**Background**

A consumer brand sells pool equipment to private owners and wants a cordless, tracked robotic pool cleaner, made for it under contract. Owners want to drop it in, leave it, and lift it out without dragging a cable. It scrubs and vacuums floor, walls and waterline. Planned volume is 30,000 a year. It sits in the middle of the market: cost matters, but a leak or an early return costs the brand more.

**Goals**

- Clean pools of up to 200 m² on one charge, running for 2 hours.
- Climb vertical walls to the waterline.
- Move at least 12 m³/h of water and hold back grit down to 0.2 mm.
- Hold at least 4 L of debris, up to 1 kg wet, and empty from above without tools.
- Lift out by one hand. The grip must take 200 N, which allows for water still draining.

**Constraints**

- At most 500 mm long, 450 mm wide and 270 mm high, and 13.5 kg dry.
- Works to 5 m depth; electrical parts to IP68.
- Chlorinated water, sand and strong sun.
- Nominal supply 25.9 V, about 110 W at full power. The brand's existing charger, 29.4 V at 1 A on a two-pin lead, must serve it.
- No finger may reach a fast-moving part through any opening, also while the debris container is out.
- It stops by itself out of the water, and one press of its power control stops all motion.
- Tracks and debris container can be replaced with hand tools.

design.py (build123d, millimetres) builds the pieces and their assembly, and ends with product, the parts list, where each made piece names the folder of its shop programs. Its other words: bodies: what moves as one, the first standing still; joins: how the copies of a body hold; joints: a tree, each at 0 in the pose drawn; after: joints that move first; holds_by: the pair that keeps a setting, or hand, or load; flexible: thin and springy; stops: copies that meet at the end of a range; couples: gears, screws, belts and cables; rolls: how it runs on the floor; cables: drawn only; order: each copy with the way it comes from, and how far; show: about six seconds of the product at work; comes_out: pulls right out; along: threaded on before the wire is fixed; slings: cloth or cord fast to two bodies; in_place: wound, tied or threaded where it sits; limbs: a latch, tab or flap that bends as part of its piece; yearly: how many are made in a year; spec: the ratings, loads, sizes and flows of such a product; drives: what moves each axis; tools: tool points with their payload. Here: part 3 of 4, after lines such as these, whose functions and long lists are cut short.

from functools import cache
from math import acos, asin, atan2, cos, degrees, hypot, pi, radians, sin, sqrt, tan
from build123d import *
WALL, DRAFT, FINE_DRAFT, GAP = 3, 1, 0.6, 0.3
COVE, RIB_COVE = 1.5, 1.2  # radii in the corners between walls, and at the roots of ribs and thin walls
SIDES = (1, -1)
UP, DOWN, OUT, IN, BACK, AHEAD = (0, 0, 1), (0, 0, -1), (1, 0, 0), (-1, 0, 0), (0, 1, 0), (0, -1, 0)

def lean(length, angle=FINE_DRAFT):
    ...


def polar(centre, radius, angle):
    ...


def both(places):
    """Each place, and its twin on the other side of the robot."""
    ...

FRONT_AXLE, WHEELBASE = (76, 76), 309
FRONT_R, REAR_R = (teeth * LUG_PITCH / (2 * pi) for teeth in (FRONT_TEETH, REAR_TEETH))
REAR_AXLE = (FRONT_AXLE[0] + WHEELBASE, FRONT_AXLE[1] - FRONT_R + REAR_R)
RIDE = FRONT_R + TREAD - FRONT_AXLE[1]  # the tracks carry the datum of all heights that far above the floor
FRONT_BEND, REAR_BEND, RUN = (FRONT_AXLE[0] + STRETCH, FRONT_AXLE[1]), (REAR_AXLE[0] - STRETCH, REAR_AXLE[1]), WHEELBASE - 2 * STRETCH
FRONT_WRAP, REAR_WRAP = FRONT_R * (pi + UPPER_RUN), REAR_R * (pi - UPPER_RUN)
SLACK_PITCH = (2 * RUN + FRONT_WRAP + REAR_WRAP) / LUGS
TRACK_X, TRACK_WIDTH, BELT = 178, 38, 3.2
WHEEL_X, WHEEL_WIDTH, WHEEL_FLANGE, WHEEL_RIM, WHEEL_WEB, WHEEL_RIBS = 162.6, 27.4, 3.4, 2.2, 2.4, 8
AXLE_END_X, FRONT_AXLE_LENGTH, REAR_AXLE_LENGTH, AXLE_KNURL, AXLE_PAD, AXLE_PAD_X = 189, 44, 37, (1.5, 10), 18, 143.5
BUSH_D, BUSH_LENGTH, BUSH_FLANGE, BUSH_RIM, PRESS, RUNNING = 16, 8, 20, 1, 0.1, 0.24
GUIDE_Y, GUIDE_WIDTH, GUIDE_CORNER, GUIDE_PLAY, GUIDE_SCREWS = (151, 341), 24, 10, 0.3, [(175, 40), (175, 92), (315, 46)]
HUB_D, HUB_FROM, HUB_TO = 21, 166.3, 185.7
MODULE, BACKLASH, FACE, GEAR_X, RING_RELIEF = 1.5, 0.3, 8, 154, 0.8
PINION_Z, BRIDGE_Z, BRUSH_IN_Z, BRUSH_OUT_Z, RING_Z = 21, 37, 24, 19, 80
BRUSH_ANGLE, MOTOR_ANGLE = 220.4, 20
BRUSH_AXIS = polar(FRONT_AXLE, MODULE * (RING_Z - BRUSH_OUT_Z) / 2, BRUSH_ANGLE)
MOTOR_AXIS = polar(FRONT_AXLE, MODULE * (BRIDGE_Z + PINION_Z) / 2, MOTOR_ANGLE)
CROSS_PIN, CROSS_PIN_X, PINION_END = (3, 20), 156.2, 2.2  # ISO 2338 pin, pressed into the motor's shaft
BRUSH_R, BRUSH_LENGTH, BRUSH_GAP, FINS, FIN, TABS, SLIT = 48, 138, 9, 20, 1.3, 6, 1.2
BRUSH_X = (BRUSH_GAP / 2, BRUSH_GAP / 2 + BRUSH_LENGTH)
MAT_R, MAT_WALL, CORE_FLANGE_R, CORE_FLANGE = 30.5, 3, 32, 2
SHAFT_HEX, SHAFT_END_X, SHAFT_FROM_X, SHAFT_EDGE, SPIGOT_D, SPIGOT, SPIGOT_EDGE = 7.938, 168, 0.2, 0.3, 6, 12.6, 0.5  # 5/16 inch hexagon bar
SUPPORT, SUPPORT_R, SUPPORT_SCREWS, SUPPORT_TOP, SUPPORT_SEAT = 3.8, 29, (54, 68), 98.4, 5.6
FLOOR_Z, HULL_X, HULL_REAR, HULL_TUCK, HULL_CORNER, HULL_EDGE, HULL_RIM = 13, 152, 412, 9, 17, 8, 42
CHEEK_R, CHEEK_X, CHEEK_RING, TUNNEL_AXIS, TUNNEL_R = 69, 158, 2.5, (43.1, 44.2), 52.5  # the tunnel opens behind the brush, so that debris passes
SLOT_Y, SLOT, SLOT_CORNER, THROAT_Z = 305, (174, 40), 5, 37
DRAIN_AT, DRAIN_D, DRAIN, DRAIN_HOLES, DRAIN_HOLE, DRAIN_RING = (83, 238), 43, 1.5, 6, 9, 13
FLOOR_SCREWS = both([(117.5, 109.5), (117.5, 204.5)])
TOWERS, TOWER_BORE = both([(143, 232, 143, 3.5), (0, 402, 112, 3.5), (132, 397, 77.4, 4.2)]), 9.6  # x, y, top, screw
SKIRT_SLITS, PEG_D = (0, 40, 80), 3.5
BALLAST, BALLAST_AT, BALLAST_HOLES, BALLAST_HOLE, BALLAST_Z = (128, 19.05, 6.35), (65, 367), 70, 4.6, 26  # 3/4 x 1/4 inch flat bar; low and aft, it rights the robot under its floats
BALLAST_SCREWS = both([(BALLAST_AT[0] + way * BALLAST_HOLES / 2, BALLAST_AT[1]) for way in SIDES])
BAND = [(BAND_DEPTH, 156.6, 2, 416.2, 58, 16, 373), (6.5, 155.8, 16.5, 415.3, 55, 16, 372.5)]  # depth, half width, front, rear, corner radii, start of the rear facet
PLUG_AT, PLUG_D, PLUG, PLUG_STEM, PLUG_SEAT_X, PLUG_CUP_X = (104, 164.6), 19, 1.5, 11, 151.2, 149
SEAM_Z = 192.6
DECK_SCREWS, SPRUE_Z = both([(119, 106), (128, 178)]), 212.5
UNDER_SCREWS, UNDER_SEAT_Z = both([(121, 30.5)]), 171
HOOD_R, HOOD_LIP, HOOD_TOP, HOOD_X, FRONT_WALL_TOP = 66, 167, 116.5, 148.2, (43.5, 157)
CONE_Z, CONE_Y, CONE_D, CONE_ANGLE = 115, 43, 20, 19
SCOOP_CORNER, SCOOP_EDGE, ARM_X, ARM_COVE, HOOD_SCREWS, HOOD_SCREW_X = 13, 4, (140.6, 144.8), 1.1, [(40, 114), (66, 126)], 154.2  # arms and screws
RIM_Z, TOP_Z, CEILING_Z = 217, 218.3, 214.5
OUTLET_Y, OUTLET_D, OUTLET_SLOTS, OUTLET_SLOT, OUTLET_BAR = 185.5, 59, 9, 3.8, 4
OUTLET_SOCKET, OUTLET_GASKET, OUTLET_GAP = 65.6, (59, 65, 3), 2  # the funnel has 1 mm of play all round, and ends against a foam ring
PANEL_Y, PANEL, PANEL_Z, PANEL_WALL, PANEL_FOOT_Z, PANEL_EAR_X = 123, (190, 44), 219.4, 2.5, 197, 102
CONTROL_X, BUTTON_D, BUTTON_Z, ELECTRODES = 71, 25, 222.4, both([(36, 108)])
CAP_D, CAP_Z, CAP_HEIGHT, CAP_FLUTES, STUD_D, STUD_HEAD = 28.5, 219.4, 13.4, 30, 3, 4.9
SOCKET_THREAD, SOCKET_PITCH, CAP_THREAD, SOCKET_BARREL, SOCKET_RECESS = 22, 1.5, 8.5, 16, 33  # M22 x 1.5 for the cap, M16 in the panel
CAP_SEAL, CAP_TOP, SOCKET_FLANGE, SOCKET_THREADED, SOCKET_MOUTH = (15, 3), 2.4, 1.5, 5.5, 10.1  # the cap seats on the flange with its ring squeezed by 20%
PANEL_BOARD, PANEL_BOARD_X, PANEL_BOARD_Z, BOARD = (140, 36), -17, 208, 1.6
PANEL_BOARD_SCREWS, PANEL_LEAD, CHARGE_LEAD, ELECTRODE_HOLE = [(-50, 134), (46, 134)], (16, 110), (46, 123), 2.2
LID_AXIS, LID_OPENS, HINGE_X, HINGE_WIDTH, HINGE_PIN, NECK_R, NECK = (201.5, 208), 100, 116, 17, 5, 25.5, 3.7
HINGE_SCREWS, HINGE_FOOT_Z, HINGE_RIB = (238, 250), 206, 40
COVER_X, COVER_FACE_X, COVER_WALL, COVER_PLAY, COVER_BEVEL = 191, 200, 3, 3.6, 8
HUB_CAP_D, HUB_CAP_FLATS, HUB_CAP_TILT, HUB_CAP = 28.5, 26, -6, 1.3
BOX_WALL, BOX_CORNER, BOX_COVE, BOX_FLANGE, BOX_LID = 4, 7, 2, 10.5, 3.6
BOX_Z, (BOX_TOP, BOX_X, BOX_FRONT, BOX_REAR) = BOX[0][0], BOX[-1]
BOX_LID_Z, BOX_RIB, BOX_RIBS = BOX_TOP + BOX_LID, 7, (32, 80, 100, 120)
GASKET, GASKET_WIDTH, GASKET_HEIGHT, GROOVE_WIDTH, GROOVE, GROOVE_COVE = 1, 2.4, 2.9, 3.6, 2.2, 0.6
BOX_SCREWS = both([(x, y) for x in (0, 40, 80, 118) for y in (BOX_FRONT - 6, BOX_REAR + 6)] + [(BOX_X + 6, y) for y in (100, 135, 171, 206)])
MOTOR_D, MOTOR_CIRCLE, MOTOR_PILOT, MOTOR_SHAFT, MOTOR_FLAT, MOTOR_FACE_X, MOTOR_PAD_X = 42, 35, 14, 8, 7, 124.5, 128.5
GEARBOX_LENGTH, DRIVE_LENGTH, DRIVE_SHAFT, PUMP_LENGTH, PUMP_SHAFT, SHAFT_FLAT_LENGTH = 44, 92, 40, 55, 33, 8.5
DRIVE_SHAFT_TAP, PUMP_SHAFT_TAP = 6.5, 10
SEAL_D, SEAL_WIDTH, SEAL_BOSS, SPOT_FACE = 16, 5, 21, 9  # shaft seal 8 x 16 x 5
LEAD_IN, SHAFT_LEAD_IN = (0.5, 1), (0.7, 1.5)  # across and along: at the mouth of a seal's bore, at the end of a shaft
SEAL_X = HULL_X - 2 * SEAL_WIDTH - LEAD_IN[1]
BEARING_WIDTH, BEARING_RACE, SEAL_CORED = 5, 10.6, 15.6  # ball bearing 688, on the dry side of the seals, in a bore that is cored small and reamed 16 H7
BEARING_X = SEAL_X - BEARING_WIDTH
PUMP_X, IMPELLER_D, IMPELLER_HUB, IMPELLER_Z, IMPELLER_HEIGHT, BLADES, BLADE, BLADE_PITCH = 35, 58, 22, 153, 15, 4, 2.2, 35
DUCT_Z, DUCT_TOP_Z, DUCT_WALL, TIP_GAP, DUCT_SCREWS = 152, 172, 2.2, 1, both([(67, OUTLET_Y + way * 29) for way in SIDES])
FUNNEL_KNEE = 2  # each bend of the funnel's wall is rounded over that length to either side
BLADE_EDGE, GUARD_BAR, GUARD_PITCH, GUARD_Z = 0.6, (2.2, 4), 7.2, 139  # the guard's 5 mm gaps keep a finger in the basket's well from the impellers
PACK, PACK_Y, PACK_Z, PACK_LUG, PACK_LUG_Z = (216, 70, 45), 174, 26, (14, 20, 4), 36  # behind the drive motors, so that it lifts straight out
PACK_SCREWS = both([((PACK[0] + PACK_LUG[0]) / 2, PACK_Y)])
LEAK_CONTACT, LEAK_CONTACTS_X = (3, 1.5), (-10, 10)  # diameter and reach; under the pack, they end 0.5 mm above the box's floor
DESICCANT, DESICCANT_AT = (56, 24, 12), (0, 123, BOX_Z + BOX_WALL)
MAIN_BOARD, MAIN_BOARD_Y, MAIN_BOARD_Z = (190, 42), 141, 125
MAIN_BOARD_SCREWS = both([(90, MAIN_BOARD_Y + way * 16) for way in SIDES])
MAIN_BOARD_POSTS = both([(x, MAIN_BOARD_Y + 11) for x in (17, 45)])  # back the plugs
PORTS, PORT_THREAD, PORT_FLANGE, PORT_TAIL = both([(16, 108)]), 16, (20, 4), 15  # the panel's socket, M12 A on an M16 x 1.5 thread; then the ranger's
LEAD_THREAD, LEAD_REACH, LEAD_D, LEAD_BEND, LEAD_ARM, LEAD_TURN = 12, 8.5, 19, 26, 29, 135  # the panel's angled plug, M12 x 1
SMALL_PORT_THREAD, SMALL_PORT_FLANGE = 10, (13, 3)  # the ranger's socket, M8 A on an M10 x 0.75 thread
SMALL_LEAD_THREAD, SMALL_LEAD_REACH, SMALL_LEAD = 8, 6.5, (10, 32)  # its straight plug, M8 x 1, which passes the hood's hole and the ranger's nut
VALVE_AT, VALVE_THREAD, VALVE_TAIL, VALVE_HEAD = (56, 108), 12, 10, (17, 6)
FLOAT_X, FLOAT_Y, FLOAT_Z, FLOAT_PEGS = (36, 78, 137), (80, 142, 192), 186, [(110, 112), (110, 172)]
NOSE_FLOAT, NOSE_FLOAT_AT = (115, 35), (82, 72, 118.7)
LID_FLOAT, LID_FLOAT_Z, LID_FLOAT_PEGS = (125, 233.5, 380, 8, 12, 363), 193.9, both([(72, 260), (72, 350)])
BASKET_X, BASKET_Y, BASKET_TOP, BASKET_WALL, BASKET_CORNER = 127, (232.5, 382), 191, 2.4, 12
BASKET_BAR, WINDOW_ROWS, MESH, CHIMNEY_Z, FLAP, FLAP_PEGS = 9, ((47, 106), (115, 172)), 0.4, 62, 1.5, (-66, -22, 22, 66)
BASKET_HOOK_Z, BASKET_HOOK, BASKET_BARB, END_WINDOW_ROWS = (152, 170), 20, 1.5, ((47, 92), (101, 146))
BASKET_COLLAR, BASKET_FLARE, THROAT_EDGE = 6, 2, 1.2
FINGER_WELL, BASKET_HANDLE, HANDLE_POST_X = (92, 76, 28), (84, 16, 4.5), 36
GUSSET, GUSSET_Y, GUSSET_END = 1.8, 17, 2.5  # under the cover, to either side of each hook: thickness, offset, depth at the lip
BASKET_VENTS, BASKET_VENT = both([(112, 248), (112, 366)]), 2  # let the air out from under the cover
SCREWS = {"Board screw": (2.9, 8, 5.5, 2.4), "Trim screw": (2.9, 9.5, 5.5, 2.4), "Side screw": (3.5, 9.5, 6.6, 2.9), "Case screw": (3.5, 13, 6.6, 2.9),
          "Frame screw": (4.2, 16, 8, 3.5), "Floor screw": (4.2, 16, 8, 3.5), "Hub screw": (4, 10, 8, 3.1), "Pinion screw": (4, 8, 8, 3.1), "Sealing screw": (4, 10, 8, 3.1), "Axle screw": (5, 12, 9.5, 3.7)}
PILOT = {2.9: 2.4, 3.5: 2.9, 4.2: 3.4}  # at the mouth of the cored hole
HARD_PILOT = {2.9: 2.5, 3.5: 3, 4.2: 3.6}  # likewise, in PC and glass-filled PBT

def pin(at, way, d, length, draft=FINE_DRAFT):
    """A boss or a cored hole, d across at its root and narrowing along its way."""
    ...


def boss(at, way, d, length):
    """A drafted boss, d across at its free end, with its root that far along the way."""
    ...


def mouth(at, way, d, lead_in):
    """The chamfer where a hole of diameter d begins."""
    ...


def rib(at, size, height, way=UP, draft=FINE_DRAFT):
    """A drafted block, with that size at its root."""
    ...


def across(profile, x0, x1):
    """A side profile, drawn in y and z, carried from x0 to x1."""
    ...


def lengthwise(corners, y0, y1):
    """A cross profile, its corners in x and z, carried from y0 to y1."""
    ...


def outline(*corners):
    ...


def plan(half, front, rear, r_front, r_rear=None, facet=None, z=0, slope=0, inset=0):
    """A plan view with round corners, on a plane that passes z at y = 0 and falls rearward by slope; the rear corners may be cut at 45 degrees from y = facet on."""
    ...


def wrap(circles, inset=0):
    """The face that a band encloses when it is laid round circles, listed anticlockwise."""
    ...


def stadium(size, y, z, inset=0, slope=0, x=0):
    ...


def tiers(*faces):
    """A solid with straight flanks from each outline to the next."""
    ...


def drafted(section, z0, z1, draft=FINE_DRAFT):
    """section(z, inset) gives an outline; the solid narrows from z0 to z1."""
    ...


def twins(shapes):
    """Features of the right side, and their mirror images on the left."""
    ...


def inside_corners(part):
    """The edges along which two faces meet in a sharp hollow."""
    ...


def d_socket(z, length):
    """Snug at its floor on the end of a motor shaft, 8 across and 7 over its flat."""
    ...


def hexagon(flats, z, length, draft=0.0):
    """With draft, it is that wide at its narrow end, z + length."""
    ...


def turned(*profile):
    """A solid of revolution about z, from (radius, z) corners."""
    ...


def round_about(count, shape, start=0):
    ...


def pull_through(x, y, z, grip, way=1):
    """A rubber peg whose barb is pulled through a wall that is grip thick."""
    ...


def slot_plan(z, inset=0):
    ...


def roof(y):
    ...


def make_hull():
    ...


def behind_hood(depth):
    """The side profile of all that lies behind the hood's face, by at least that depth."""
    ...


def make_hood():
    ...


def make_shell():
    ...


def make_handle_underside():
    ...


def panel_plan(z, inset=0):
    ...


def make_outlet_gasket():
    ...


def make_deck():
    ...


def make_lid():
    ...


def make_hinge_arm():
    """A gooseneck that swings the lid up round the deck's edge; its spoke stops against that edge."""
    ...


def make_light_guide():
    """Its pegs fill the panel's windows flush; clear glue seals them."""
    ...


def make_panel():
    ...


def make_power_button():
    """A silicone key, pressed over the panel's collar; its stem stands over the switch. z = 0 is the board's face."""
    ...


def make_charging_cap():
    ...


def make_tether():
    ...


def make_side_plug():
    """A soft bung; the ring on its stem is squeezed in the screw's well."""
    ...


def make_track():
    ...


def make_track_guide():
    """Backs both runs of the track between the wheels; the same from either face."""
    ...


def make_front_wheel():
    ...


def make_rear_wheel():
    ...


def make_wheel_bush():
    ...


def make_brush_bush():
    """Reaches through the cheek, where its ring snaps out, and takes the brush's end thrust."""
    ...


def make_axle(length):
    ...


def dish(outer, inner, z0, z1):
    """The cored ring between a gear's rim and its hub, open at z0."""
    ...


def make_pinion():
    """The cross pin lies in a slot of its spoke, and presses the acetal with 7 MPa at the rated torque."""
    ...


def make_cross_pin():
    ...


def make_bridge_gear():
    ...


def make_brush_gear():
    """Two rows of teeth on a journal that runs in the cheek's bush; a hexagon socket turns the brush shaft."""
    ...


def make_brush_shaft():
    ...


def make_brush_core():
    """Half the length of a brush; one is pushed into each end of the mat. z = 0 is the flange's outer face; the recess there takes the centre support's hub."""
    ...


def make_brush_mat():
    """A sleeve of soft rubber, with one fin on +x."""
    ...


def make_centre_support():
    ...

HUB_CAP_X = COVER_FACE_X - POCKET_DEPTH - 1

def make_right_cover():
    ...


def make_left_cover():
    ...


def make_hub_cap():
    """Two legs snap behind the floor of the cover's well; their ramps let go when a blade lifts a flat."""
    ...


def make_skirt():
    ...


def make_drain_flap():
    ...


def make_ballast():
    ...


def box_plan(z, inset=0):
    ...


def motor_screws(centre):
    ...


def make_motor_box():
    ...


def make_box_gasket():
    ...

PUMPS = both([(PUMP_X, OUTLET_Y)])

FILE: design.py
@cache
def make_box_cover():
    root, seal_top = BOX_LID_Z - 1, BOX_LID_Z + 2 * SEAL_WIDTH + LEAD_IN[1]
    with BuildPart() as cover:
        add(drafted(lambda z, inset: box_plan(z, inset - BOX_FLANGE), BOX_TOP, BOX_LID_Z, DRAFT))
        lip = drafted(lambda z, inset: box_plan(z, BOX_WALL + GAP + inset), BOX_TOP + 1, BOX_TOP - 2.5, 5) - Solid.extrude(box_plan(BOX_TOP - 3, BOX_WALL + 2.4), (0, 0, 5))
        span = BOX_REAR - BOX_FRONT
        ribs = [rib((x, BOX_FRONT + (span if x * x > 1600 else 64) / 2, root), (2.4, span if x * x > 1600 else 64), BOX_RIB + 1) for x, in both([(x,) for x in BOX_RIBS])]
        ribs += [rib((0, y, root), (2 * BOX_X - 4, 2.4), BOX_RIB + 1) for y in (126, 148)]
        add([lip] + ribs + [pin((x, y, root), UP, SEAL_BOSS, seal_top - root) for x, y in PUMPS] + [boss((x, y, DUCT_Z), DOWN, 6.8, DUCT_Z - root) for x, y in DUCT_SCREWS]
            + [pin((x, y, root), UP, 4.4, 26) for x, y in both(FLOAT_PEGS)] + [boss((x, y, MAIN_BOARD_Z), UP, 5.8, BOX_TOP + 1 - MAIN_BOARD_Z) for x, y in MAIN_BOARD_SCREWS]
            + [boss((x, y, MAIN_BOARD_Z), UP, 3.4, BOX_TOP + 1 - MAIN_BOARD_Z) for x, y in MAIN_BOARD_POSTS])
        holes = [pin((x, y, BOX_TOP), UP, 3.8, BOX_LID, 0) for x, y in BOX_SCREWS] + [pin((*at, BOX_TOP), UP, d + 0.2, BOX_LID, 0) for at, d in zip((*PORTS, VALVE_AT), (PORT_THREAD, SMALL_PORT_THREAD, VALVE_THREAD))]
        for at in PUMPS:
            holes += [boss((*at, BOX_TOP), UP, MOTOR_PILOT + 0.1, BOX_LID), pin((*at, seal_top), DOWN, SEAL_D, seal_top - BOX_LID_Z, 0), mouth((*at, seal_top), DOWN, SEAL_D, LEAD_IN)]
            holes += [pin((*screw, BOX_TOP), UP, 4.3, BOX_LID, 0) for screw in motor_screws(at)]
        holes += [pin((x, y, DUCT_Z), DOWN, HARD_PILOT[3.5], DUCT_Z - BOX_LID_Z) for x, y in DUCT_SCREWS] + [pin((x, y, MAIN_BOARD_Z), UP, HARD_PILOT[2.9], BOX_TOP + 0.5 - MAIN_BOARD_Z) for x, y in MAIN_BOARD_SCREWS]
        add(holes, mode=Mode.SUBTRACT)
    return cover.part


@cache
def make_main_board():
    with BuildPart() as board:
        Box(*MAIN_BOARD, BOARD, align=(Align.CENTER, Align.CENTER, Align.MIN))
        add([pin((x, y - MAIN_BOARD_Y, 0), UP, 3.2, BOARD, 0) for x, y in MAIN_BOARD_SCREWS], mode=Mode.SUBTRACT)
    return board.part


@cache
def make_panel_board():
    with BuildPart() as board:
        extrude(panel_board_outline(), BOARD)
        add([pin((x - PANEL_BOARD_X, y - PANEL_Y, 0), UP, d, BOARD, 0) for places, d in ((PANEL_BOARD_SCREWS, 3.2), (ELECTRODES, ELECTRODE_HOLE)) for x, y in places], mode=Mode.SUBTRACT)
    return board.part


def panel_board_outline():
    """Round at the button's end."""
    with BuildSketch() as face:
        SlotOverall(*PANEL_BOARD)
        Rectangle(PANEL_BOARD[0] / 2, PANEL_BOARD[1], align=(Align.MIN, Align.CENTER))
    return face.sketch


# Pumps

BLADE_SECTIONS = [(r, chord, chord * BLADE_PITCH / (2 * pi * r)) for r, chord in ((IMPELLER_HUB / 2 - 2, 6.2), (IMPELLER_D / 2 + 1, 16))]  # radius, half chord, half rise


def blade(section):
    """A twisted blade along +x; section(place) gives its outline, from place(share of the half chord, height over the mean surface). It lifts water when it turns anticlockwise, seen from above."""
    return tiers(*(section(lambda share, z: (r, share * chord, IMPELLER_HEIGHT / 2 - share * rise + z)) for r, chord, rise in BLADE_SECTIONS))


def lens(place):
    """Thick in the middle, and drawn out to fine edges."""
    faces = [Edge.make_three_point_arc(place(-1, way * BLADE_EDGE / 2), place(0, way * BLADE / 2), place(1, way * BLADE_EDGE / 2)) for way in SIDES]
    return Face(Wire.combine(faces + [Edge.make_line(place(way, -BLADE_EDGE / 2), place(way, BLADE_EDGE / 2)) for way in SIDES])[0])


@cache
def make_impeller():
    r, end = IMPELLER_HUB / 2, BOX_TOP + PUMP_SHAFT - IMPELLER_Z
    with BuildPart() as impeller:
        add(round_about(BLADES, blade(lens)))
        add(pin((0, 0, -1), UP, IMPELLER_D, IMPELLER_HEIGHT + 2, 0), mode=Mode.INTERSECT)
        add(turned((0, -0.5), (r - 0.15, -0.5), (r, IMPELLER_HEIGHT / 2), (r - 0.15, IMPELLER_HEIGHT), (r - 0.8, IMPELLER_HEIGHT + 0.2), (0, IMPELLER_HEIGHT + 0.2)))
        add([dish(r - 2, 6, -0.5, end), pin((0, 0, -0.5), UP, 13, end - SHAFT_FLAT_LENGTH + 0.5, 0), d_socket(end - SHAFT_FLAT_LENGTH, SHAFT_FLAT_LENGTH), pin((0, 0, 0), UP, 4.3, 20, 0)], mode=Mode.SUBTRACT)
    return impeller.part


def duct_flange(z):
    corners = sorted(DUCT_SCREWS, key=lambda p: atan2(p[1] - OUTLET_Y, p[0]))
    return Solid.extrude(Pos(0, 0, z) * wrap([(at, 8.5) for at in corners]), (0, 0, DUCT_WALL))


def guard_bars():
    """A comb round the rear of the shroud, from one float to the other."""
    (x, y), reach = DUCT_SCREWS[0], 6.2
    places = [((k * GUARD_PITCH, y + reach), 0) for k in range(10)] + [(polar((x, y), reach, 40), -50)] + [((x + reach, y + 4 - k * GUARD_PITCH), 90) for k in range(1, 5)]
    bar = rib((0, 0, DUCT_Z + 1), GUARD_BAR, DUCT_Z + 1 - GUARD_Z, DOWN)
    bars = [Pos(*at) * Rot(0, 0, turn) * bar for at, turn in places]
    return bars[:1] + twins(bars[1:])


@cache
def make_pump_shroud():
    r, height = IMPELLER_D / 2 + TIP_GAP, DUCT_TOP_Z - DUCT_Z
    with BuildPart() as shroud:
        add([duct_flange(DUCT_Z)] + [pin((*at, DUCT_Z + 1), UP, 2 * (r + DUCT_WALL) + 0.4, height - 1) for at in PUMPS])
        fillet(inside_corners(shroud.part), RIB_COVE)
        add(guard_bars())
        add([Pos(*at, DUCT_Z) * turned((0, 0), (r + 1.6, 0), (r + 0.6, 0.6), (r + 0.2, 2), (r, height), (0, height)) for at in PUMPS] + [pin((x, y, DUCT_Z), UP, 3.8, 5, 0) for x, y in DUCT_SCREWS], mode=Mode.SUBTRACT)
    return shroud.part


def funnel_body(grow, past=0):
    """The passage from both pumps to the one outlet, grown by a wall."""
    skirt, neck = IMPELLER_D / 2 + TIP_GAP + DUCT_WALL + 0.4 + grow, OUTLET_D / 2 + grow
    rows = [Vector(PUMP_X, skirt + 0.3, DUCT_Z + DUCT_WALL - past), Vector(PUMP_X, skirt, DUCT_TOP_Z + 2 + grow / 2),
            Vector(0.2, neck, CEILING_Z - 10 + grow / 2), Vector(0.2, neck - 0.1, CEILING_Z - OUTLET_GAP + past)]  # centre and radius of the round ends, height
    section = lambda row: stadium((2 * (row.X + row.Y), 2 * row.Y), OUTLET_Y, row.Z)

    def knee(before, corner, after):
        start, end = (corner + (other - corner).normalized() * FUNNEL_KNEE for other in (before, after))
        return [section(row) for row in (start, (start + corner * 2 + end) / 4, end)]

    low, high = knee(*rows[:3]), knee(*rows[1:])
    bends = [Solid.make_loft([face.outer_wire() for face in faces]) for faces in (low, high)]
    return tiers(section(rows[0]), low[0]) + [bends[0], tiers(low[-1], high[0]), bends[1], tiers(high[-1], section(rows[-1]))]


@cache
def make_outlet_funnel():
    with BuildPart() as funnel:
        add([funnel_body(DUCT_WALL), duct_flange(DUCT_Z + DUCT_WALL)])
        chamfer(funnel.faces().sort_by(Axis.Z)[-1].edges(), 0.6)
        fillet(inside_corners(funnel.part).group_by(Axis.Z)[0], RIB_COVE)
        add(funnel_body(0, 0.1), mode=Mode.SUBTRACT)
        fillet(funnel.faces().sort_by(Axis.Z)[0].inner_wires()[0].edges(), COVE)  # clears the shroud's coves
        add([pin((x, y, DUCT_Z), UP, 3.8, 5, 0) for x, y in DUCT_SCREWS], mode=Mode.SUBTRACT)
    return funnel.part


FLOAT_HEIGHT = FLOAT_Z - BOX_LID_Z - BOX_RIB


@cache
def make_float():
    """The same both ways up, so that one piece serves either side."""
    (x0, x1, x2), (y0, y1, y2) = FLOAT_X, FLOAT_Y
    with BuildPart() as block:
        with BuildSketch() as shape:
            Polygon((x0, y0), (x2, y0), (x2, y2), (x1, y2), (x1, y1), (x0, y1), align=None)
            fillet(shape.vertices(), 12)
        extrude(amount=FLOAT_HEIGHT / 2, both=True, taper=2)
        add([pin((x, y, way * FLOAT_HEIGHT / 2), (0, 0, -way), 4, 20) for x, y in FLOAT_PEGS for way in SIDES], mode=Mode.SUBTRACT)
    return block.part


@cache
def make_nose_float():
    """Fills the hood beside the ranger; the water lifts it against the hood's face."""
    with BuildPart() as block:
        add(rib((0, *NOSE_FLOAT_AT[1:]), NOSE_FLOAT, 70, AHEAD, DRAFT))
        add(across(behind_hood(WALL), -HOOD_X, HOOD_X), mode=Mode.INTERSECT)
    return block.part


@cache
def make_lid_float():
    """Also holds the basket down."""
    with BuildPart() as slab:
        add(drafted(lambda z, inset: plan(*LID_FLOAT, z=z, inset=inset), LID_FLOAT_Z, CEILING_Z, 2))
        hinges = twins([rib((HINGE_X + 4, HINGE_SCREWS[0], LID_FLOAT_Z - 1), (HINGE_WIDTH + 9, 2 * HINGE_RIB + 2), 24, draft=-2)])
        add(hinges + [pin((x, y, CEILING_Z), DOWN, 3.2, 16) for x, y in LID_FLOAT_PEGS], mode=Mode.SUBTRACT)
    return slab.part


# Basket

def basket_plan(z, inset=0):
    return plan(BASKET_X, *BASKET_Y, BASKET_CORNER, z=z, inset=inset + lean(BASKET_TOP - z, FINE_DRAFT))


def basket_body(inset, z0, z1):
    return tiers(basket_plan(z0, inset), basket_plan(z1, inset))


def basket_windows():
    """The windows of the long walls, and those of the ends."""
    middle, length = sum(BASKET_Y) / 2, BASKET_Y[1] - BASKET_Y[0]
    long_pitch, end_pitch = (2 * (BASKET_X - BASKET_CORNER)) / 4, (length - 2 * BASKET_CORNER) / 2
    window = lambda plane, pitch, z0, z1: Solid.extrude(plane * plan(pitch / 2 - BASKET_BAR / 2, z0, z1, 5), plane.z_dir * 8)
    long_walls = [window(Plane((long_pitch * (k - 1.5), y, 0), x_dir=OUT, z_dir=AHEAD), long_pitch, *row) for k in range(4) for y in (BASKET_Y[0] + 6, BASKET_Y[1] + 2) for row in WINDOW_ROWS]
    ends = twins([window(Plane((BASKET_X - 6, middle + way * end_pitch / 2, 0), x_dir=BACK, z_dir=OUT), end_pitch, *row) for way in SIDES for row in END_WINDOW_ROWS])
    return long_walls, ends + twins([rib((BASKET_X - 6, middle, sum(BASKET_HOOK_Z) / 2), (BASKET_HOOK + 1, BASKET_HOOK_Z[1] - BASKET_HOOK_Z[0]), 8, OUT, 0)])


def hook_room():
    """What the mesh and the cover's lip leave free for the hooks."""
    low, high = END_WINDOW_ROWS[1][1] + 4, BASKET_TOP + 5
    return twins([rib((BASKET_X - 8, sum(BASKET_Y) / 2, (low + high) / 2), (BASKET_HOOK + 9, high - low), 8, OUT, 0)])


FLAP_ROOT_Y = SLOT_Y - SLOT[1] / 2 + 5


@cache
def make_basket():
    floor = THROAT_Z + BASKET_WALL
    with BuildPart() as basket:
        add(basket_body(0, THROAT_Z, BASKET_TOP))
        add(basket_body(BASKET_WALL, floor, BASKET_TOP), mode=Mode.SUBTRACT)
        # the chimney keeps debris from falling back, and a flared collar under it slips over the hull's throat
        add([drafted(lambda z, inset: slot_plan(z, inset - BASKET_WALL), floor - 1, CHIMNEY_Z), drafted(lambda z, inset: slot_plan(z, inset - WALL - BASKET_FLARE - 1.3), THROAT_Z + 1, THROAT_Z - BASKET_COLLAR)])
        cuts = [drafted(slot_plan, THROAT_Z, CHIMNEY_Z - BASKET_WALL), tiers(*(slot_plan(THROAT_Z - depth, -WALL - play) for depth, play in ((BASKET_COLLAR, BASKET_FLARE), (2, 0.2), (0, 0.1))))]
        cuts += [Solid.extrude(plan(SLOT[0] / 2 - 1, FLAP_ROOT_Y + 6, SLOT_Y + SLOT[1] / 2 - 1, SLOT_CORNER, z=CHIMNEY_Z - 4), (0, 0, 5))]
        cuts += [pin((x, FLAP_ROOT_Y, CHIMNEY_Z), DOWN, PEG_D + 0.1, 4, 0) for x in FLAP_PEGS]
        add(cuts + sum(basket_windows(), []), mode=Mode.SUBTRACT)
    return basket.part


@cache
def make_filter_mesh():
    low, high = THROAT_Z + BASKET_WALL, WINDOW_ROWS[1][1] + 4
    with BuildPart() as mesh:
        add(basket_body(BASKET_WALL, low, high))
        add([basket_body(BASKET_WALL + MESH, low, high)] + hook_room(), mode=Mode.SUBTRACT)
    return mesh.part


@cache
def make_inlet_flap():
    with BuildPart() as flap:
        extrude(slot_plan(CHIMNEY_Z, -2), FLAP)
        add([pull_through(x, FLAP_ROOT_Y, CHIMNEY_Z, BASKET_WALL, -1) for x in FLAP_PEGS])
    return flap.part


def finger_well(grow):
    (length, width, depth), middle = FINGER_WELL, sum(BASKET_Y) / 2
    return tiers(*(plan(length / 2, middle - width / 2, middle + width / 2, 10, z=z, inset=inset - grow) for z, inset in ((BASKET_TOP - depth - grow, 2), (BASKET_TOP + BASKET_WALL - grow / 2, 0))))


HANDLE_POSTS, HANDLE_FOOT_Z = both([(HANDLE_POST_X, sum(BASKET_Y) / 2)]), BASKET_TOP - FINGER_WELL[2]


@cache
def make_basket_handle():
    """A bar across the cover's well, under which the fingers hook."""
    top = BASKET_TOP + BASKET_WALL
    with BuildPart() as handle:
        add(drafted(lambda z, inset: stadium(BASKET_HANDLE[:2], HANDLE_POSTS[0][1], z, inset), top, top - BASKET_HANDLE[2], 2))
        fillet(handle.faces().sort_by(Axis.Z)[0].edges(), 2.5)
        add([boss((x, y, HANDLE_FOOT_Z), UP, 7.4, top - 1 - HANDLE_FOOT_Z) for x, y in HANDLE_POSTS])
        add([pin((x, y, HANDLE_FOOT_Z), UP, PILOT[3.5], top - WALL - HANDLE_FOOT_Z) for x, y in HANDLE_POSTS], mode=Mode.SUBTRACT)
    return handle.part


def cover_gussets():
    """They run from the well's floor to the lip, so that the cover doesn't bow under a full basket and swing its hooks out of their windows."""
    middle, end, root = sum(BASKET_Y) / 2, BASKET_X - BASKET_WALL - 1, BASKET_TOP + 1
    right = [(FINGER_WELL[0] / 2, HANDLE_FOOT_Z), (end, BASKET_TOP - GUSSET_END), (end, root)]
    profile = lengthwise(right + [(-x, z) for x, z in right[::-1]], *BASKET_Y)
    return [rib((0, middle + way * GUSSET_Y, root), (2 * BASKET_X, GUSSET), FINGER_WELL[2] + BASKET_WALL, DOWN) & profile for way in SIDES]


@cache
def make_basket_cover():
    middle, x = sum(BASKET_Y) / 2, BASKET_X - BASKET_WALL - 0.25
    with BuildPart() as cover:
        extrude(basket_plan(BASKET_TOP), BASKET_WALL)
        lip = tiers(basket_plan(BASKET_TOP - 3, BASKET_WALL + 0.4), basket_plan(BASKET_TOP + 1, BASKET_WALL + 0.2)) - Solid.extrude(basket_plan(BASKET_TOP - 4, BASKET_WALL + 2), (0, 0, 6))
        # each hook covers its window from inside; a finger presses its barb in from outside
        low, catch = BASKET_HOOK_Z[0], BASKET_HOOK_Z[1] - 0.2
        strip = lambda width, *profile: Solid.extrude(outline(*((u, middle - width / 2, z) for u, z in profile)), (0, width, 0))
        hook = [strip(BASKET_HOOK + 5, (x - 1.9, BASKET_TOP + 1), (x - 1.6, low - 1.5), (x - 0.4, low - 1.5), (x, BASKET_TOP + 1)),
                strip(BASKET_HOOK, (x - 1, low + 0.5), (x - 0.4, low + 0.5), (x + BASKET_BARB, catch - 1.5), (x + BASKET_BARB, catch), (x - 1, catch))]
        add([lip - hook_room(), finger_well(BASKET_WALL)] + cover_gussets() + twins(hook))
        holes = [pin((x, y, HANDLE_FOOT_Z), DOWN, 3.8, BASKET_WALL, 0) for x, y in HANDLE_POSTS] + [pin((x, y, BASKET_TOP), UP, BASKET_VENT, BASKET_WALL, 0) for x, y in BASKET_VENTS]
        add([finger_well(0)] + holes, mode=Mode.SUBTRACT)
    return cover.part


# Bought parts

@cache
def make_screw(name):
    d, length, head, height = SCREWS[name]
    point = 0.8 * d if d in PILOT else 0.12 * d
    with BuildPart() as screw:
        add(turned((0, -length), (d * (0.1 if d in PILOT else 0.38), -length), (d / 2, point - length), (d / 2, 0), (head / 2, 0), (head / 2, 0.5 * height), (0.42 * head, 0.8 * height), (0.3 * head, height), (0, height)))
        add([rib((0, 0, height), (0.55 * head, 0.14 * head)[::way], 0.6 * height, DOWN, 8) for way in SIDES], mode=Mode.SUBTRACT)
    return screw.part


def motor_case(steps):
    """z = 0 is the mounting face; steps are (radius, depth) corners of the body behind it."""
    with BuildPart() as case:
        add(turned((MOTOR_SHAFT / 2 + 0.03, -20), (MOTOR_SHAFT / 2 + 0.03, 2), (MOTOR_PILOT / 2 - 0.5, 2), (MOTOR_PILOT / 2, 1.5), (MOTOR_PILOT / 2, 0), (MOTOR_D / 2 - 1, 0), *((r, -depth) for r, depth in steps), (0, -steps[-1][1]), (0, -20)))
        add([pin((*at, 0), DOWN, 4, 8, 0) for at in motor_screws((0, 0))], mode=Mode.SUBTRACT)
    return case.part


@cache
def make_drive_motor():
    r = MOTOR_D / 2
    return motor_case([(r, 1), (r, GEARBOX_LENGTH), (r - 1.5, GEARBOX_LENGTH), (r - 1.5, GEARBOX_LENGTH + 3), (r - 0.3, GEARBOX_LENGTH + 3), (r - 0.3, DRIVE_LENGTH - 9), (r - 1, DRIVE_LENGTH - 9), (r - 1, DRIVE_LENGTH - 1), (r - 2, DRIVE_LENGTH)])


@cache
def make_pump_motor():
    r = MOTOR_D / 2
    return motor_case([(r, 1), (r, 9), (r - 0.5, 9), (r - 0.5, PUMP_LENGTH - 12), (r, PUMP_LENGTH - 12), (r, PUMP_LENGTH - 1), (r - 1, PUMP_LENGTH)])


def motor_shaft(length, thread, *cuts):
    """Its end is tapered, so that a seal's lip rides on."""
    r = MOTOR_SHAFT / 2
    with BuildPart() as shaft:
        add(turned((0, -19.9), (r, -19.9), (r, length - SHAFT_LEAD_IN[1]), (r - SHAFT_LEAD_IN[0], length), (0, length)))
        add([pin((0, 0, length), DOWN, 4, thread, 0), *cuts], mode=Mode.SUBTRACT)
    return shaft.part


@cache
def make_drive_shaft():
    r, z = MOTOR_SHAFT / 2, CROSS_PIN_X - MOTOR_FACE_X
    return motor_shaft(DRIVE_SHAFT, DRIVE_SHAFT_TAP, *twins([pin((0, 0, z), OUT, CROSS_PIN[0], r, 0), mouth((r, 0, z), IN, CROSS_PIN[0], (0.5, 0.5))]))


@cache
def make_pump_shaft():
    """The flat runs out in a ramp."""
    r, flat, z = MOTOR_SHAFT / 2, MOTOR_FLAT - MOTOR_SHAFT / 2, PUMP_SHAFT - SHAFT_FLAT_LENGTH
    return motor_shaft(PUMP_SHAFT, PUMP_SHAFT_TAP, lengthwise([(r + 1, z - 4), (r + 1, PUMP_SHAFT), (flat, PUMP_SHAFT), (flat, z)], -r, r))


@cache
def make_bearing_ring(inner, outer):
    with BuildPart() as ring:
        with BuildSketch():
            Circle(outer / 2)
            Circle(inner / 2, mode=Mode.SUBTRACT)
        extrude(amount=BEARING_WIDTH)
        if outer == SEAL_D:
            chamfer(ring.edges().filter_by(GeomType.CIRCLE).group_by(SortBy.RADIUS)[-1], 0.3)
    return ring.part


@cache
def make_shaft_seal():
    r, lip = SEAL_D / 2, MOTOR_SHAFT / 2
    with BuildPart() as seal:
        add(turned((lip + 0.8, 0), (r, 0), (r, SEAL_WIDTH), (r - 1.2, SEAL_WIDTH), (r - 1.2, 1.4), (lip + 1.8, 1.4), (lip + 1.6, SEAL_WIDTH - 0.8), (lip + 0.5, SEAL_WIDTH - 0.8), (lip, SEAL_WIDTH - 1.6), (lip, SEAL_WIDTH - 2)))
    return seal.part


@cache
def make_battery_pack():
    with BuildPart() as pack:
        Box(*PACK, align=(Align.CENTER, Align.CENTER, Align.MIN))
        fillet(pack.edges().filter_by(Axis.X), 6)
        with Locations(*((x, 0, PACK_LUG_Z - PACK_Z) for x, _ in PACK_SCREWS)):
            Box(*PACK_LUG, align=(Align.CENTER, Align.CENTER, Align.MIN))
            Cylinder(1.9, 4 * PACK_LUG[2], mode=Mode.SUBTRACT)
        add([pin((x, 0, 1), DOWN, LEAK_CONTACT[0], LEAK_CONTACT[1] + 1, 0) for x in LEAK_CONTACTS_X])
    return pack.part


@cache
def make_desiccant():
    with BuildPart() as bag:
        Box(*DESICCANT, align=(Align.CENTER, Align.CENTER, Align.MIN))
        fillet(bag.edges().filter_by(Axis.X), 5)
    return bag.part


@cache
def make_nut(thread, flats, height):
    with BuildPart() as nut:
        add(hexagon(flats, -height, height))
        add(pin((0, 0, 0), DOWN, thread, height, 0), mode=Mode.SUBTRACT)
    return nut.part


@cache
def make_box_socket(thread, flange, lead_thread, reach):
    r, top, insert = flange[0] / 2, flange[1], 0.35 * lead_thread
    with BuildPart() as socket:
        add(turned((0, -PORT_TAIL), (thread / 2, -PORT_TAIL), (thread / 2, 0), (r, 0), (r, top - 0.4), (r - 0.4, top),
                   (lead_thread / 2, top), (lead_thread / 2, top - reach - 0.5), (insert, top - reach - 0.5), (insert, top - 0.5), (0, top - 0.5)))
    return socket.part


@cache
def make_ranger_plug():
    """Its ring and its body are drawn as one piece"""
    r, length, bore = SMALL_LEAD[0] / 2, SMALL_LEAD[1], 0.35 * SMALL_LEAD_THREAD + 0.15
    with BuildPart() as plug:
        add(turned((bore, 0), (SMALL_LEAD_THREAD / 2, 0), (SMALL_LEAD_THREAD / 2, SMALL_LEAD_REACH), (r, SMALL_LEAD_REACH), (r, 14), (r - 0.5, 14), (r - 0.5, length - 8), (3, length), (0, length), (0, SMALL_LEAD_REACH), (bore, SMALL_LEAD_REACH)))
    return plug.part


@cache
def make_relief_valve():
    flats, height = VALVE_HEAD
    with BuildPart() as valve:
        add([hexagon(flats, 0, height / 2), pin((0, 0, 0), UP, flats - 1, height, 0), pin((0, 0, 0), DOWN, VALVE_THREAD, VALVE_TAIL, 0)])
        add([pin((0, 0, 0), DOWN, VALVE_THREAD - 4, VALVE_TAIL, 0)] + round_about(6, rib((flats / 2 - 0.5, 0, height / 2 + 0.5), (3, 4), 1.5, draft=0)), mode=Mode.SUBTRACT)
    return valve.part


@cache
def make_lead_plug():
    """Its ring screws into the socket while the elbow stands still; drawn as one piece"""
    r = LEAD_D / 2
    with BuildPart() as plug:
        add(turned((4.35, 0), (LEAD_THREAD / 2, 0), (LEAD_THREAD / 2, LEAD_REACH), (r + 0.5, LEAD_REACH), (r + 0.5, 14), (r, 14), (r, LEAD_BEND + r - 2), (r - 2, LEAD_BEND + r), (0, LEAD_BEND + r), (0, LEAD_REACH), (4.35, LEAD_REACH)))
        add(pin((0, 0, LEAD_BEND), OUT, LEAD_D - 4, LEAD_ARM, 4))
    return plug.part


@cache
def make_cap_seal():
    bore, cord = CAP_SEAL
    with BuildPart() as ring:
        Torus((bore + cord) / 2, cord / 2)
    return ring.part


@cache
def make_ranger():
    with BuildPart() as ranger:
        add(turned((0, -18), (SOCKET_BARREL / 2 - 1, -18), (SOCKET_BARREL / 2, -17), (SOCKET_BARREL / 2, 0), (CONE_D / 2 - 0.4, 0), (CONE_D / 2 - 0.4, 1.2), (CONE_D / 2 - 1.2, 2), (7, 2), (6.6, 1.4), (0, 1.4)))
    return ranger.part


@cache
def make_charging_socket():
    """Its thread ends short of its mouth, and so stays out of the run-out of the cap's; a lip backs the cap's O-ring against the water's pressure."""
    end, nose, lip = SOCKET_FLANGE + SOCKET_THREADED, SOCKET_THREAD / 2 - 1.1, CAP_SEAL[0] / 2 - 0.9
    with BuildPart() as socket:
        add(turned((0, -11), (SOCKET_BARREL / 2, -11), (SOCKET_BARREL / 2, 0), (CAP_D / 2 - 0.5, 0), (CAP_D / 2 - 0.5, SOCKET_FLANGE), (SOCKET_THREAD / 2, SOCKET_FLANGE),
                   (SOCKET_THREAD / 2, end), (nose, end), (nose, SOCKET_MOUTH), (lip, SOCKET_MOUTH), (lip, SOCKET_MOUTH + 2), (lip - 1, SOCKET_MOUTH + 2), (lip - 1, 2), (0, 2)))
        add([pin((way * 2.8, 0, 2), UP, 1.6, 6, 0) for way in SIDES])
    return socket.part


@cache
def make_electrode():
    with BuildPart() as electrode:
        add(turned((0, PANEL_BOARD_Z - PANEL_Z - 1), (1, PANEL_BOARD_Z - PANEL_Z - 1), (1, 0), (2, 0), (1.7, 0.7), (0.9, 1.1), (0, 1.2)))
    return electrode.part

@cache
def make_potting():
    """Poured into the upturned panel. The clear resin also fills the room round the board's parts, up to the key's dam; only the layer behind the board is drawn"""
    with BuildPart() as resin:
        add(drafted(lambda z, inset: panel_plan(z, PANEL_WALL - 0.3 + lean(3) + inset), PANEL_FOOT_Z + 3, PANEL_BOARD_Z))
        rooms = [pin((*at, PANEL_BOARD_Z), DOWN, 5.8, 2.6, 0) for at in PANEL_BOARD_SCREWS] + [pin((*at, PANEL_BOARD_Z), DOWN, 2.2, 1.2, 0) for at in ELECTRODES]
        rooms += [pin((CONTROL_X, PANEL_Y, PANEL_BOARD_Z), DOWN, SOCKET_BARREL + 0.2, 1.3, 0), pin((*PANEL_LEAD, PANEL_BOARD_Z), DOWN, 5.4, 10, 0),
                  rib(((CONTROL_X + CHARGE_LEAD[0]) / 2, PANEL_Y, PANEL_BOARD_Z), (CONTROL_X - CHARGE_LEAD[0] + 4, 8), 6.4, DOWN, 0)]
        add(rooms, mode=Mode.SUBTRACT)
    return resin.part


# Where the pieces lie

def at(point, way=UP):
    """The place of a piece whose own z points that way."""
    return Location(Plane(point, z_dir=way))


def on_side(side, x, centre, turn=0, way=1):
    """The place of a wheel or gear on the right (1) or left (-1) side, its z outward and its x at that angle in the side view."""
    return Location(Plane((side * x, *centre), x_dir=(0, *polar((0, 0), 1, turn)), z_dir=(side * way, 0, 0)))


def meshed(turn, teeth, direction, other_teeth):
    """The angle at which a gear, lying in that direction, meshes with one that stands at turn."""
    return direction + 180 + 180 / other_teeth - (turn - direction) * teeth / other_teeth


FRONT_TURN = -90 - degrees(round(FRONT_WRAP / 2 / SLACK_PITCH) * SLACK_PITCH / FRONT_R)  # a gap faces the middle cog of each wrap
REAR_TURN = -90 + degrees((round((RUN + REAR_WRAP / 2) / SLACK_PITCH) * SLACK_PITCH - RUN) / REAR_R)
BRUSH_TURNS = [BRUSH_ANGLE + (FRONT_TURN + 360 - BRUSH_ANGLE) * RING_Z / BRUSH_OUT_Z + k * 360 / BRUSH_OUT_Z for k in range(BRUSH_OUT_Z)]
BRUSH_TURN = min(BRUSH_TURNS, key=lambda turn: abs((turn + 180 / FINS) % (360 / FINS) - 180 / FINS))
BRIDGE_TURN = meshed(BRUSH_TURN, BRUSH_IN_Z, BRUSH_ANGLE - 180, BRIDGE_Z)
PINION_TURN = meshed(BRIDGE_TURN, BRIDGE_Z, MOTOR_ANGLE, PINION_Z)
AXLES = [(side, axle) for axle in (FRONT_AXLE, REAR_AXLE) for side in SIDES]
SOCKET_Z, SOCKET_SEAT_Z = PANEL_Z - SOCKET_FLANGE, PANEL_Z - PANEL_WALL - SOCKET_FLANGE
PLUG_Z = MAIN_BOARD_Z - BOARD - 7
LEAD_Z, SMALL_LEAD_Z = BOX_LID_Z + PORT_FLANGE[1] - LEAD_REACH, BOX_LID_Z + SMALL_PORT_FLANGE[1] - SMALL_LEAD_REACH
LEAD_END = ((*polar(PORTS[0], LEAD_ARM, LEAD_TURN), LEAD_Z + LEAD_BEND), (*polar((0, 0), 1, LEAD_TURN), 0))
PACK_TOP = PACK_Z + PACK[2]


def copies(name, *numbers):
    return [f"{name}-{number}" for number in numbers]


def span(name, first, last):
    return copies(name, *range(first, last + 1))


def put(names, way, travel=40):
    return {"put": [names] if isinstance(names, str) else names, "from": list(way), "travel": travel}


def sideways(name, *rights, travel=40):
    """The right-hand copies with these numbers, then the left-hand ones that follow each."""
    return [put(copies(name, *(number + (side < 0) for number in rights)), (side, 0, 0), travel) for side in SIDES]


def moulded(folder, material, finish, **more):
    return {"folder": folder, "material": material, "finish": finish, **more}


def thread(male, d, pitch, z0, z1, centre=(0, 0)):
    return {"male": male, "d": d, "pitch": pitch, "from": [*centre, z0], "to": [*centre, z1]}


def driving(travel, pump_turn):
    """Both tracks have run that far, and both pumps have turned that much."""
    return {"roll": travel, **{f"{name} {hand}": turn for hand in HANDS for name, turn in (("front wheel", round(degrees(travel / FRONT_R), 1)), ("impeller", pump_turn))}}


def standing(x, y, z):
    """A place in the robot as it stands on its tracks."""
    return [x, y, z + RIDE]


def cable(d, finish, *points):
    return {"d": d, "finish": finish, "through": [["frame", standing(*point), list(way)] for point, way in points]}


if __name__ == "__main__":
    screw = {name: make_screw(name) for name in SCREWS}
    assembly = Compound(children=[
        Location() * make_hull(),  # Hull-1
        Location() * make_hood(),  # Brush hood-1
        Location() * make_shell(),  # Upper shell-1
        Location() * make_handle_underside(),  # Handle underside-1
        Location() * make_deck(),  # Deck-1
        Location() * make_lid(),  # Lid-1
        *[Pos(side * HINGE_X, *LID_AXIS) * make_hinge_arm() for side in SIDES],  # Hinge arm
        Location() * make_lid_float(),  # Lid float-1
        Location() * make_panel(),  # Panel-1
        Location() * make_light_guide(),  # Light guide-1
        Pos(PANEL_BOARD_X, PANEL_Y, PANEL_BOARD_Z) * make_panel_board(),  # Panel board-1
        Location() * make_potting(),  # Potting-1
        Pos(-CONTROL_X, PANEL_Y, PANEL_BOARD_Z + BOARD) * make_power_button(),  # Power button-1
        *[Pos(x, y, PANEL_Z) * make_electrode() for x, y in ELECTRODES],  # Water electrode
        Pos(CONTROL_X, PANEL_Y, SOCKET_Z) * make_charging_socket(),  # Charging socket-1
        Pos(CONTROL_X, PANEL_Y, SOCKET_SEAT_Z) * make_nut(SOCKET_BARREL, 19, 4),  # Socket nut-1
        Pos(CONTROL_X, PANEL_Y, CAP_Z) * make_charging_cap(),  # Charging cap-1
        Pos(CONTROL_X, PANEL_Y, (SOCKET_Z + SOCKET_MOUTH + CAP_Z + CAP_HEIGHT - CAP_TOP) / 2) * make_cap_seal(),  # Cap seal-1
        Pos(CONTROL_X, 0, 0) * make_tether(),  # Tether-1
        *[on_side(side, BAND[0][1] - PLUG - 0.1, PLUG_AT) * make_side_plug() for side in SIDES],  # Side plug
        at((0, CONE_Y, CONE_Z), AHEAD) * make_ranger(),  # Ranger-1
        Location(Plane((0, CONE_Y + WALL, CONE_Z), x_dir=OUT, z_dir=AHEAD)) * make_nut(SOCKET_BARREL, 19, 4),  # Ranger nut-1
        *[Location(Plane.YZ.offset(side * TRACK_X)) * make_track() for side in SIDES],  # Track
        *[Location(Plane.YZ.offset(side * TRACK_X)) * make_track_guide() for side in SIDES],  # Track guide
        *[on_side(side, WHEEL_X, FRONT_AXLE, FRONT_TURN) * make_front_wheel() for side in SIDES],  # Front wheel
        *[on_side(side, WHEEL_X, REAR_AXLE, REAR_TURN) * make_rear_wheel() for side in SIDES],  # Rear wheel
        *[on_side(side, AXLE_END_X - FRONT_AXLE_LENGTH, FRONT_AXLE) * make_axle(FRONT_AXLE_LENGTH) for side in SIDES],  # Front axle
        *[on_side(side, AXLE_END_X - REAR_AXLE_LENGTH, REAR_AXLE) * make_axle(REAR_AXLE_LENGTH) for side in SIDES],  # Axle
        *[on_side(side, x, axle, way=way) * make_wheel_bush() for x, way in ((HUB_FROM, -1), (HUB_TO, 1)) for side, axle in AXLES],  # Wheel bush
        *[on_side(side, CHEEK_X - BUSH_RIM, BRUSH_AXIS) * make_brush_bush() for side in SIDES],  # Brush bush
        *[on_side(side, GEAR_X, MOTOR_AXIS, PINION_TURN) * make_pinion() for side in SIDES],  # Pinion
        *[on_side(side, CROSS_PIN_X, MOTOR_AXIS, PINION_TURN) * Rot(0, 90, 0) * Pos(0, 0, -CROSS_PIN[1] / 2) * make_cross_pin() for side in SIDES],  # Cross pin
        *[on_side(side, GEAR_X, FRONT_AXLE, BRIDGE_TURN) * make_bridge_gear() for side in SIDES],  # Bridge gear
        *[on_side(side, GEAR_X, BRUSH_AXIS, BRUSH_TURN) * make_brush_gear() for side in SIDES],  # Brush gear
        *[on_side(side, SHAFT_FROM_X, BRUSH_AXIS, BRUSH_TURN) * make_brush_shaft() for side in SIDES],  # Brush shaft
        *[on_side(side, BRUSH_X[0], BRUSH_AXIS, BRUSH_TURN) * make_brush_mat() for side in SIDES],  # Brush mat
        *[on_side(side, x - way * CORE_FLANGE, BRUSH_AXIS, BRUSH_TURN, way) * make_brush_core() for x, way in zip(BRUSH_X, SIDES) for side in SIDES],  # Brush core
        Location() * make_centre_support(),  # Centre support-1
        Location(Plane.YZ.offset(COVER_X)) * make_right_cover(),  # Right cover-1
        on_side(-1, COVER_X, (0, 0), 180) * make_left_cover(),  # Left cover-1
        *[on_side(side, HUB_CAP_X, axle, HUB_CAP_TILT) * make_hub_cap() for side, axle in AXLES],  # Hub cap
        Location() * make_skirt(),  # Skirt-1
        *[Pos(x, y, FLOOR_Z + DRAIN) * make_drain_flap() for x, y in both([DRAIN_AT])],  # Drain flap
        *[Pos(x, y, BALLAST_Z) * make_ballast() for x, y in both([BALLAST_AT])],  # Ballast
        Location() * make_motor_box(),  # Motor box-1
        Pos(0, 0, BOX_TOP - GROOVE) * make_box_gasket(),  # Box gasket-1
        Location() * make_box_cover(),  # Box cover-1
        *[on_side(side, MOTOR_FACE_X, MOTOR_AXIS) * make_drive_motor() for side in SIDES],  # Drive motor
        *[on_side(side, MOTOR_FACE_X, MOTOR_AXIS, PINION_TURN) * make_drive_shaft() for side in SIDES],  # Drive motor shaft
        *[Pos(x, y, BOX_TOP) * make_pump_motor() for x, y in PUMPS],  # Pump motor
        *[Pos(x, y, BOX_TOP) * make_pump_shaft() for x, y in PUMPS],  # Pump motor shaft
        *[on_side(side, BEARING_X, MOTOR_AXIS) * make_bearing_ring(BEARING_RACE + 0.1, SEAL_D) for side in SIDES],  # Shaft bearing outer ring
        *[on_side(side, BEARING_X, MOTOR_AXIS) * make_bearing_ring(MOTOR_SHAFT, BEARING_RACE) for side in SIDES],  # Shaft bearing inner ring
        *[on_side(side, SEAL_X + k * SEAL_WIDTH, MOTOR_AXIS) * make_shaft_seal() for k in range(2) for side in SIDES],  # Shaft seal
        *[Pos(x, y, BOX_LID_Z + k * SEAL_WIDTH) * make_shaft_seal() for k in range(2) for x, y in PUMPS],  # Shaft seal
        *[Pos(x, y, IMPELLER_Z) * make_impeller() for x, y in PUMPS],  # Impeller
        Location() * make_pump_shroud(),  # Pump shroud-1
        Location() * make_outlet_funnel(),  # Outlet funnel-1
        Pos(0, OUTLET_Y, CEILING_Z - OUTLET_GASKET[2]) * make_outlet_gasket(),  # Outlet gasket-1
        Pos(0, PACK_Y, PACK_Z) * make_battery_pack(),  # Battery pack-1
        Pos(DESICCANT_AT) * make_desiccant(),  # Desiccant-1
        Pos(0, MAIN_BOARD_Y, MAIN_BOARD_Z) * Rot(0, 180, 0) * make_main_board(),  # Main board-1
        Pos(*PORTS[0], BOX_LID_Z) * make_box_socket(PORT_THREAD, PORT_FLANGE, LEAD_THREAD, LEAD_REACH),  # Panel socket-1
        Pos(*PORTS[1], BOX_LID_Z) * make_box_socket(SMALL_PORT_THREAD, SMALL_PORT_FLANGE, SMALL_LEAD_THREAD, SMALL_LEAD_REACH),  # Ranger socket-1
        Pos(*PORTS[0], BOX_TOP) * make_nut(PORT_THREAD, 19, 3),  # Box socket nut-1
        Pos(*PORTS[1], BOX_TOP) * make_nut(SMALL_PORT_THREAD, 12, 2.5),  # Ranger socket nut-1
        Pos(*VALVE_AT, BOX_LID_Z) * make_relief_valve(),  # Relief valve-1
        Pos(*VALVE_AT, BOX_TOP) * make_nut(VALVE_THREAD, 17, 4),  # Valve nut-1
        Pos(*PORTS[0], LEAD_Z) * Rot(0, 0, LEAD_TURN) * make_lead_plug(),  # Panel plug-1
        Pos(*PORTS[1], SMALL_LEAD_Z) * make_ranger_plug(),  # Ranger plug-1
        *[Pos(side * NOSE_FLOAT_AT[0], 0, 0) * make_nose_float() for side in SIDES],  # Nose float
        *[Pos(0, 0, FLOAT_Z - FLOAT_HEIGHT / 2) * Rot(0, turn, 0) * make_float() for turn in (0, 180)],  # Float
        Location() * make_basket(),  # Basket-1
        Location() * make_filter_mesh(),  # Filter mesh-1
        Location() * make_inlet_flap(),  # Inlet flap-1
        Location() * make_basket_cover(),  # Basket cover-1
        Location() * make_basket_handle(),  # Basket handle-1
        *[at((x, y, MAIN_BOARD_Z - BOARD), DOWN) * screw["Board screw"] for x, y in MAIN_BOARD_SCREWS],  # Board screw
        *[at((x, y, PANEL_BOARD_Z), DOWN) * screw["Board screw"] for x, y in PANEL_BOARD_SCREWS],  # Board screw
        *[at((side * PANEL_EAR_X, PANEL_Y, PANEL_FOOT_Z), DOWN) * screw["Trim screw"] for side in SIDES],  # Trim screw
        *[at((side * HINGE_X, y, HINGE_FOOT_Z - NECK), DOWN) * screw["Trim screw"] for y in HINGE_SCREWS for side in SIDES],  # Trim screw
        *[at((x, y, UNDER_SEAT_Z), DOWN) * screw["Trim screw"] for x, y in UNDER_SCREWS],  # Trim screw
        *[Pos(x, y, BOX_LID_Z) * screw["Case screw"] for x, y in BOX_SCREWS],  # Box screw
        *[Pos(x, y, PACK_LUG_Z + PACK_LUG[2]) * screw["Case screw"] for x, y in PACK_SCREWS],  # Case screw
        *[Pos(x, y, DUCT_Z + 2 * DUCT_WALL) * screw["Case screw"] for x, y in DUCT_SCREWS],  # Case screw
        *[Pos(0, y, roof(y) + SUPPORT_SEAT) * screw["Case screw"] for y in SUPPORT_SCREWS],  # Case screw
        *[at((x, y, SEAM_Z - WALL), DOWN) * screw["Case screw"] for x, y in DECK_SCREWS],  # Case screw
        *[at((x, y, top - WALL), DOWN) * screw["Case screw"] for x, y, top, _ in TOWERS[:3]],  # Case screw
        *[on_side(side, HOOD_SCREW_X, centre) * screw["Case screw"] for centre in HOOD_SCREWS for side in SIDES],  # Case screw
        *[at((x, y, HANDLE_FOOT_Z - BASKET_WALL), DOWN) * screw["Case screw"] for x, y in HANDLE_POSTS],  # Case screw
        *[on_side(side, PLUG_SEAT_X, PLUG_AT) * screw["Side screw"] for side in SIDES],  # Side screw
        *[on_side(side, TRACK_X + WALL / 2, centre) * screw["Frame screw"] for centre in GUIDE_SCREWS for side in SIDES],  # Frame screw
        *[at((x, y, FLOOR_Z + 3.6), DOWN) * screw["Floor screw"] for x, y in FLOOR_SCREWS],  # Floor screw
        *[Pos(x, y, BALLAST_Z + BALLAST[2]) * screw["Floor screw"] for x, y in BALLAST_SCREWS],  # Floor screw
        *[at((x, y, top - WALL), DOWN) * screw["Floor screw"] for x, y, top, _ in TOWERS[3:]],  # Floor screw
        *[on_side(side, MOTOR_FACE_X + DRIVE_SHAFT + PINION_END, MOTOR_AXIS) * screw["Pinion screw"] for side in SIDES],  # Pinion screw
        *[Pos(x, y, IMPELLER_Z + IMPELLER_HEIGHT + 0.2) * screw["Hub screw"] for x, y in PUMPS],  # Hub screw
        *[on_side(side, MOTOR_PAD_X, centre) * screw["Sealing screw"] for centre in motor_screws(MOTOR_AXIS) for side in SIDES],  # Sealing screw
        *[Pos(*centre, BOX_LID_Z) * screw["Sealing screw"] for pump in PUMPS for centre in motor_screws(pump)],  # Sealing screw
        *[on_side(side, AXLE_END_X + 2.5, axle) * screw["Axle screw"] for side, axle in AXLES],  # Axle screw
    ]).move(Pos(0, 0, RIDE))

BLACK, GLOSS, GREY, BLUE, PALE = "#2a2a2c plastic", "#1e1e20 plastic", "#4b4b4e plastic", "#1484f5 plastic", "#ecebe4 plastic"
# The motors are ordered with a 14 mm pilot, four M4 holes on 35 and a long stainless shaft, cross-drilled or flatted, with its edges rounded and polished for the seals; they run on 18 to 30 V.
DRIVE_MOTOR = "brushless planetary gear motor 42 mm, 24 V 20 W, 27:1, 140 rpm, 1.1 N m, with driver and Hall sensors"
PUMP_MOTOR = "brushless motor 42 mm, 24 V 40 W, 3000 rpm, 0.1 N m, with driver and Hall sensors"
SOCKET, RANGER = "charging socket 2 pins, 30 V 2 A, IP68, M16 with nut and seal", "underwater ultrasonic ranger 5 V, IP68, M16 with nut and seal"
PLASTIC = {"material": "PBT-GF30", "finish": "black plastic"}
MOTOR_THREADS = [thread(False, 4, 0.7, 0, -8, centre) for centre in motor_screws((0, 0))]
REDUCTION = RING_Z / BRUSH_OUT_Z * BRUSH_IN_Z / PINION_Z
HANDS = {"right": 1, "left": 2}
SIGN = dict(zip(HANDS, SIDES))

product = {
    "name": "Cordless tracked pool cleaner",
    "yearly": 30000,
    "pieces": {
        "Hull": moulded("hull", "ABS", BLACK),
        "Brush hood": moulded("brush_hood", "ASA", GLOSS),
        "Upper shell": moulded("upper_shell", "ASA", GLOSS),
        "Handle underside": moulded("handle_underside", "ASA", BLUE),
        "Deck": moulded("deck", "ASA", BLACK),
        "Lid": moulded("lid", "ASA", BLACK),
        "Hinge arm": moulded("hinge_arm", "PBT-GF30", BLACK),
        "Lid float": moulded("lid_float", "foam", "dark grey"),
        "Panel": moulded("panel", "PC", GLOSS),
        "Light guide": moulded("light_guide", "PC", "clear"),
        "Panel board": {"folder": "panel_board", "material": "FR4", "finish": "green"},
        "Potting": {"bought": "clear polyurethane potting resin", "material": "resin", "finish": "clear", "grams": 95},
        "Power button": moulded("power_button", "silicone", BLUE),
